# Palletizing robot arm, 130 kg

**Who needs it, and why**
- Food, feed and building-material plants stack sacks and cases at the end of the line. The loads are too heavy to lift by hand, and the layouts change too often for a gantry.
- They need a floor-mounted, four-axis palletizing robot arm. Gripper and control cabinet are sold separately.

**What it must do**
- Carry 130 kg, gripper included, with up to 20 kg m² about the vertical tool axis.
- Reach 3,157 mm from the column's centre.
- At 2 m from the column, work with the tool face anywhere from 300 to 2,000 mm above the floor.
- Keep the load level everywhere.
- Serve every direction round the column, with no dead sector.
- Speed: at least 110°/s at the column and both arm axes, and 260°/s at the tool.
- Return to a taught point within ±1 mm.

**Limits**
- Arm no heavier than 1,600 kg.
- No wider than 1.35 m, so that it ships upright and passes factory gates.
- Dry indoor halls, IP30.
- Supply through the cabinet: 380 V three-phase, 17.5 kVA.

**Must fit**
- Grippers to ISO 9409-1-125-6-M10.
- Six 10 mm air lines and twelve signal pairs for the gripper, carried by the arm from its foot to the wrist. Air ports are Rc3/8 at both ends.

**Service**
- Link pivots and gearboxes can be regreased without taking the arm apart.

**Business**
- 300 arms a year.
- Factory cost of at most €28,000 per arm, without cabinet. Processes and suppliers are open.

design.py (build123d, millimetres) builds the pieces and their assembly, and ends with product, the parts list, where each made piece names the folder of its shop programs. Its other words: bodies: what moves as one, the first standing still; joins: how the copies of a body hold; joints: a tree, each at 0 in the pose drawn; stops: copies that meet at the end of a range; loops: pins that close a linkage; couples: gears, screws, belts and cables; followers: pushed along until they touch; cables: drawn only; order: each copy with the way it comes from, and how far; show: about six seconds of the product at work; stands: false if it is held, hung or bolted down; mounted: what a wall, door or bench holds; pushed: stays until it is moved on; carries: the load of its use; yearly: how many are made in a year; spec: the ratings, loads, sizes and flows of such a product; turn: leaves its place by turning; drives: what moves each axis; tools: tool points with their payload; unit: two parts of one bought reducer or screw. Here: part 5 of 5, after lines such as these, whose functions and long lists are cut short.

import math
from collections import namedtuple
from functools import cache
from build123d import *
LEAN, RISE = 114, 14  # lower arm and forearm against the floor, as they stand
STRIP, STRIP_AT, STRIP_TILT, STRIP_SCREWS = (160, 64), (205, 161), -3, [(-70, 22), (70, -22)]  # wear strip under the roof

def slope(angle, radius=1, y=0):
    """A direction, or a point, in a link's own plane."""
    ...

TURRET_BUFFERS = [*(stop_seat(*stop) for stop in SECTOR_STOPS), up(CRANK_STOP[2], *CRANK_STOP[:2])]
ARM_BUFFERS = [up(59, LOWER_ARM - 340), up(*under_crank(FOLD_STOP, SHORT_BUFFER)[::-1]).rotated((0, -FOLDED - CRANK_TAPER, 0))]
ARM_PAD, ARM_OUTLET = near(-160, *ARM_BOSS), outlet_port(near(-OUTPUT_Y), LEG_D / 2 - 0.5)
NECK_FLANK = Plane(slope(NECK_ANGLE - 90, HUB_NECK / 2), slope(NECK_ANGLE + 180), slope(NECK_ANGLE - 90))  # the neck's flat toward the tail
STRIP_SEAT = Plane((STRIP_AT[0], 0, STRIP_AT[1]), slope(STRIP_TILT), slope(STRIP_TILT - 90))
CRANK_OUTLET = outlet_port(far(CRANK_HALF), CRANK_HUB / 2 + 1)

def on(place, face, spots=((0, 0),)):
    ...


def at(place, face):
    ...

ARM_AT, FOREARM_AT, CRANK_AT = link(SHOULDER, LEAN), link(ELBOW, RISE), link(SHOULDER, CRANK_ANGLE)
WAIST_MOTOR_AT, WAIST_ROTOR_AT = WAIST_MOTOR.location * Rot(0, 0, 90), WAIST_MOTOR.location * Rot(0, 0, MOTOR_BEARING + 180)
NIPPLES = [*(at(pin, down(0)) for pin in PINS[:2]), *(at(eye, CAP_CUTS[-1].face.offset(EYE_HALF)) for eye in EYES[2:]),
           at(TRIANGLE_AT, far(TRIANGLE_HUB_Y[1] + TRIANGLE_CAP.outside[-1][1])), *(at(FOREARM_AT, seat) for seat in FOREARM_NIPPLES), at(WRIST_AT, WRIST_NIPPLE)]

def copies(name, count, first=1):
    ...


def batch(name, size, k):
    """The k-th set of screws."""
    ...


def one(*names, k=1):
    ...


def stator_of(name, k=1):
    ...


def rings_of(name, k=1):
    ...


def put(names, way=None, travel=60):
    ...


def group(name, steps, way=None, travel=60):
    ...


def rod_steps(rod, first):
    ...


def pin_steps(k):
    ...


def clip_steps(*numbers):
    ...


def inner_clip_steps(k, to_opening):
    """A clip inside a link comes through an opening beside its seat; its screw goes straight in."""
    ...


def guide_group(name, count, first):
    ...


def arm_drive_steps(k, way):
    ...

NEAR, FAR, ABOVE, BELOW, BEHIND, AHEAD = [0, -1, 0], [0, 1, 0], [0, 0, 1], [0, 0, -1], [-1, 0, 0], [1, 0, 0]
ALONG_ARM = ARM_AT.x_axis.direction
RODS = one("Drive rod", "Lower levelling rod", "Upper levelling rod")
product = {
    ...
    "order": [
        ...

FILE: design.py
        *group("lower arm", [
            put("Lower arm-1"), *(put(f"Elbow buffer-{k + 1}", at(ARM_AT, seat).z_axis.direction, 150) for k, seat in enumerate(ARM_BUFFERS)), put(rings_of("Leg bearing"), FAR), put("Diamond pin-2", NEAR), put("Friction shim-1", NEAR, 80),
            put("Grease plug-9", at(ARM_AT, ARM_OUTLET).z_axis.direction),
            *group("crank", [put("Crank-1"), put([*one("Face O-ring", "Output O-ring", k=3), "Dowel-1", "Diamond pin-5"], FAR), put("Grease plug-10", at(CRANK_AT, CRANK_OUTLET).z_axis.direction)], BEHIND, 350),
            *group("crank shaft", [put("Crank shaft-1"), put("Diamond pin-3", FAR), put("Diamond pin-4", NEAR), put("Friction shim-2", NEAR)], FAR, 130),
            put(copies("Crank screw", 3), FAR, 140), put("Friction shim-3", FAR), guide_group("Harness saddle", 3, 5), put("@Harness saddle", FAR),
            put(copies("Sheet screw", 3, 24), FAR, 80), *clip_steps(6, 7), *inner_clip_steps(8, ALONG_ARM * 60)], ABOVE, 450),
        *(put(f"Buffer-{k + 1}", seat.z_dir, 25) for k, seat in enumerate(TURRET_BUFFERS[:2])),
        *arm_drive_steps(1, NEAR), *arm_drive_steps(2, FAR),
        *group("forearm", [put("Forearm-1"), *[step for joint in ("Elbow", "Wrist") for step in (
            put(rings_of(f"{joint} bearing"), NEAR), put(f"{joint} seal-1", NEAR), put(f"{joint} spacer-1", FAR, 160), put(rings_of(f"{joint} bearing", 2), FAR), put(f"{joint} seal-2", FAR))],
            guide_group("Hub liner", 2, 1), guide_group("Wear strip", 2, 3),
            put("@Hub liner", -at(FOREARM_AT, NECK_FLANK).x_axis.direction, 120), put(copies("Sheet screw", 2, 20), at(FOREARM_AT, NECK_FLANK).z_axis.direction),
            *(put(f"Grease nipple-{k}", NIPPLES[k - 1].z_axis.direction) for k in (8, 9)),
            put("@Wear strip", slope(RISE + STRIP_TILT - 37), 280) | {"turn": {"at": on(FOREARM_AT, STRIP_SEAT, [(-STRIP[0] / 2, 0)])[0].position, "axis": FAR, "angle": 37}},
            put(copies("Sheet screw", 2, 22), at(FOREARM_AT, STRIP_SEAT).z_axis.direction, 180),
            *inner_clip_steps(9, FOREARM_AT.x_axis.direction * -50), *clip_steps(10)], ALONG_ARM, 250),
        put("Elbow sleeve-1", FAR, 170), put("Elbow shaft-1", NEAR, 400), put(copies("Elbow flange screw", 4), NEAR),
        *group("triangle", [put("Triangle-1"), put("Triangle seal-1", NEAR), put(rings_of("Elbow bearing", 3), FAR, 90), put("Outer spacer-1", FAR), put("Inner spacer-1", FAR),
                            put(rings_of("Elbow bearing", 4), FAR), *pin_steps(4), *pin_steps(5)], FAR, 150),
        put("Tab washer-1", FAR), put("Elbow nut-1", FAR), put("Face O-ring-4", FAR), put("Triangle cap-1", FAR), put(batch("Cap screw", 4, 13), FAR),

        *group("drive rod", [put(RODS[0]), *(put(rings_of("Drive bearing", k), FAR) for k in (1, 2)), put(copies("Bearing cover", 2), FAR), put(copies("Cap screw", 8), FAR)], BEHIND, 300),
        *[step for k in (1, 2) for step in (*pin_steps(k), put(f"Clevis sleeve-{k}", FAR, 80), put(f"Pin washer-{k}", FAR, 30), put(f"Pin nut-{k}", FAR, 30))],
        put("Counterweight-1", FAR), put(copies("Counterweight screw", 3), FAR, 170),
        put("Motor O-ring-1", ABOVE),
        *group("waist motor", [put(stator_of("Waist motor") + ["Waist motor rotor-1"]), put("Motor key-1", WAIST_ROTOR_AT.x_axis.direction),
                               *group("pinion", [put("Waist pinion-1"), put(rings_of("Pinion bearing"), ABOVE, 220)], BELOW, 90), put("Pinion screw-1", BELOW, 220)], ABOVE, 280),
        put(batch("Motor screw", 4, 1), ABOVE, 300),
        *group("wrist", [
            put("Wrist housing-1"), *pin_steps(6), put(["Grease plug-7", "Grease nipple-10"], AHEAD), *clip_steps(13),
            *group("wrist reducer", [put(one("Wrist reducer case", "Wrist reducer output")), put("Wrist O-ring-1", ABOVE), put("Drain plug-1", AHEAD)], BELOW), put(copies("Wrist case screw", 12), BELOW),
            *group("tool flange", [put("Tool flange-1"), put("Diamond pin-6", ABOVE)], BELOW), put(copies("Tool flange screw", 6), BELOW), put("Face O-ring-5", ABOVE),
            *group("wrist motor", [put(stator_of("Wrist motor") + ["Wrist motor rotor-1"]), put("Wrist motor key-1", NEAR), put("Wrist input gear-1", BELOW),
                                   put("Wrist input screw-1", BELOW, 90)], ABOVE, 150),
            put(copies("Wrist motor screw", 4), ABOVE, 180),
            *group("bracket", [put("Wrist bracket-1"), put([*copies("Air elbow", 6), "Round socket-2"], BEHIND), put([*copies("Union nut", 6, 7), "Socket nut-2"], AHEAD),
                               put(copies("Air plug", 6, 7), AHEAD)], AHEAD),
            put(copies("Sheet screw", 2, 13), ABOVE, 190)], AHEAD, 250),
        put("Wrist sleeve-1", FAR, 90), put("Wrist shaft-1", NEAR, 320), put(batch("Cap screw", 4, 14), NEAR), put("Wrist nut-1", FAR), put("Wrist cap-1", FAR), put(batch("Cap screw", 4, 15), FAR),
        *group("lower rod", rod_steps(RODS[1], 1), FAR), *group("upper rod", rod_steps(RODS[2], 3), FAR),
        put(copies("Pin washer", 4, 3), FAR), put(copies("Pin nut", 4, 3), FAR), put(copies("Eye cap", 4), FAR), put(copies("Cap screw", 16, 9), FAR), put(copies("Grease nipple", 2), NEAR, 25), put(copies("Grease nipple", 5, 3), FAR),
        *group("dog", [put("Stop dog-1"), put(one("Dog bush", "Stop ring"), NEAR), put("Stop ring-2", FAR)], ABOVE, 100), put("Stop bar-1", FAR, 260), put("Set screw-1", ABOVE, 40),
        *group("clamp bar", [put("Clamp bar-1"), *clip_steps(1, 2)], BEHIND, 230), put(copies("Bar screw", 2), BEHIND, 230),
        put("Earth lug-3", BEHIND, 120), put("Sheet screw-15", BEHIND, 120), put("Vault cover-1", FAR), put(copies("Sheet screw", 4, 16), FAR),
        *group("panel", [put("Connector panel-1"), put("Power socket-1", BEHIND), put(copies("Socket screw", 4), BEHIND), put(copies("Panel nut", 4), AHEAD),
                         put(one("Encoder socket", "Round socket") + copies("Air union", 6), AHEAD), put(one("Encoder nut", "Socket nut") + copies("Union nut", 6), BEHIND),
                         put([*copies("Air plug", 6), "Earth stud-1"], BEHIND), put("Earth lug-1", AHEAD), put("Earth lug-2", AHEAD), put("Earth nut-1", AHEAD)], BEHIND),
        *group("battery lid", [put("Battery lid-1"), put(copies("Standoff", 4), AHEAD), put(copies("Board screw", 4), BEHIND), put("Battery board-1", AHEAD),
                               put(copies("Board screw", 4, 5), AHEAD)], BEHIND),
        put(copies("Sheet screw", 10, 3), BEHIND),
        put(copies("Motor plug", 2), AHEAD, 20), put(copies("Power plug", 2) + copies("Angled plug", 2), BELOW, 20), put(copies("Motor plug", 2, 3), BEHIND, 20),
    ],
    "show": [{"move": {"waist": -35, "shoulder": 55, "elbow": 62}, "seconds": 1.4}, {"move": {"shoulder": 30, "elbow": 25}, "seconds": 0.9},
             {"move": {"waist": 60, "flange": 180}, "seconds": 1.2}, {"move": {"shoulder": 82, "elbow": 76}, "seconds": 1.1},
             {"move": {"shoulder": 35, "elbow": 25}, "seconds": 0.9}, {"move": {"waist": 0, "shoulder": 0, "elbow": 0, "flange": 0}, "seconds": 1.2}],
    "carries": [{"on": ["Tool flange-1"], "newtons": 1275}],
    "stands": False,
    "mounted": ["Base-1"],
    # The 17500 are the supply's volt-amperes; the controller holds the motors' joint draw, losses included, to what brakes, fans, gripper and cabinet leave of them
    "spec": {"grams": 1400000, "volts": 380, "watts": 17500, "ip": 30, "mates": [["Tool flange-1", "PCD 125"]]},
}
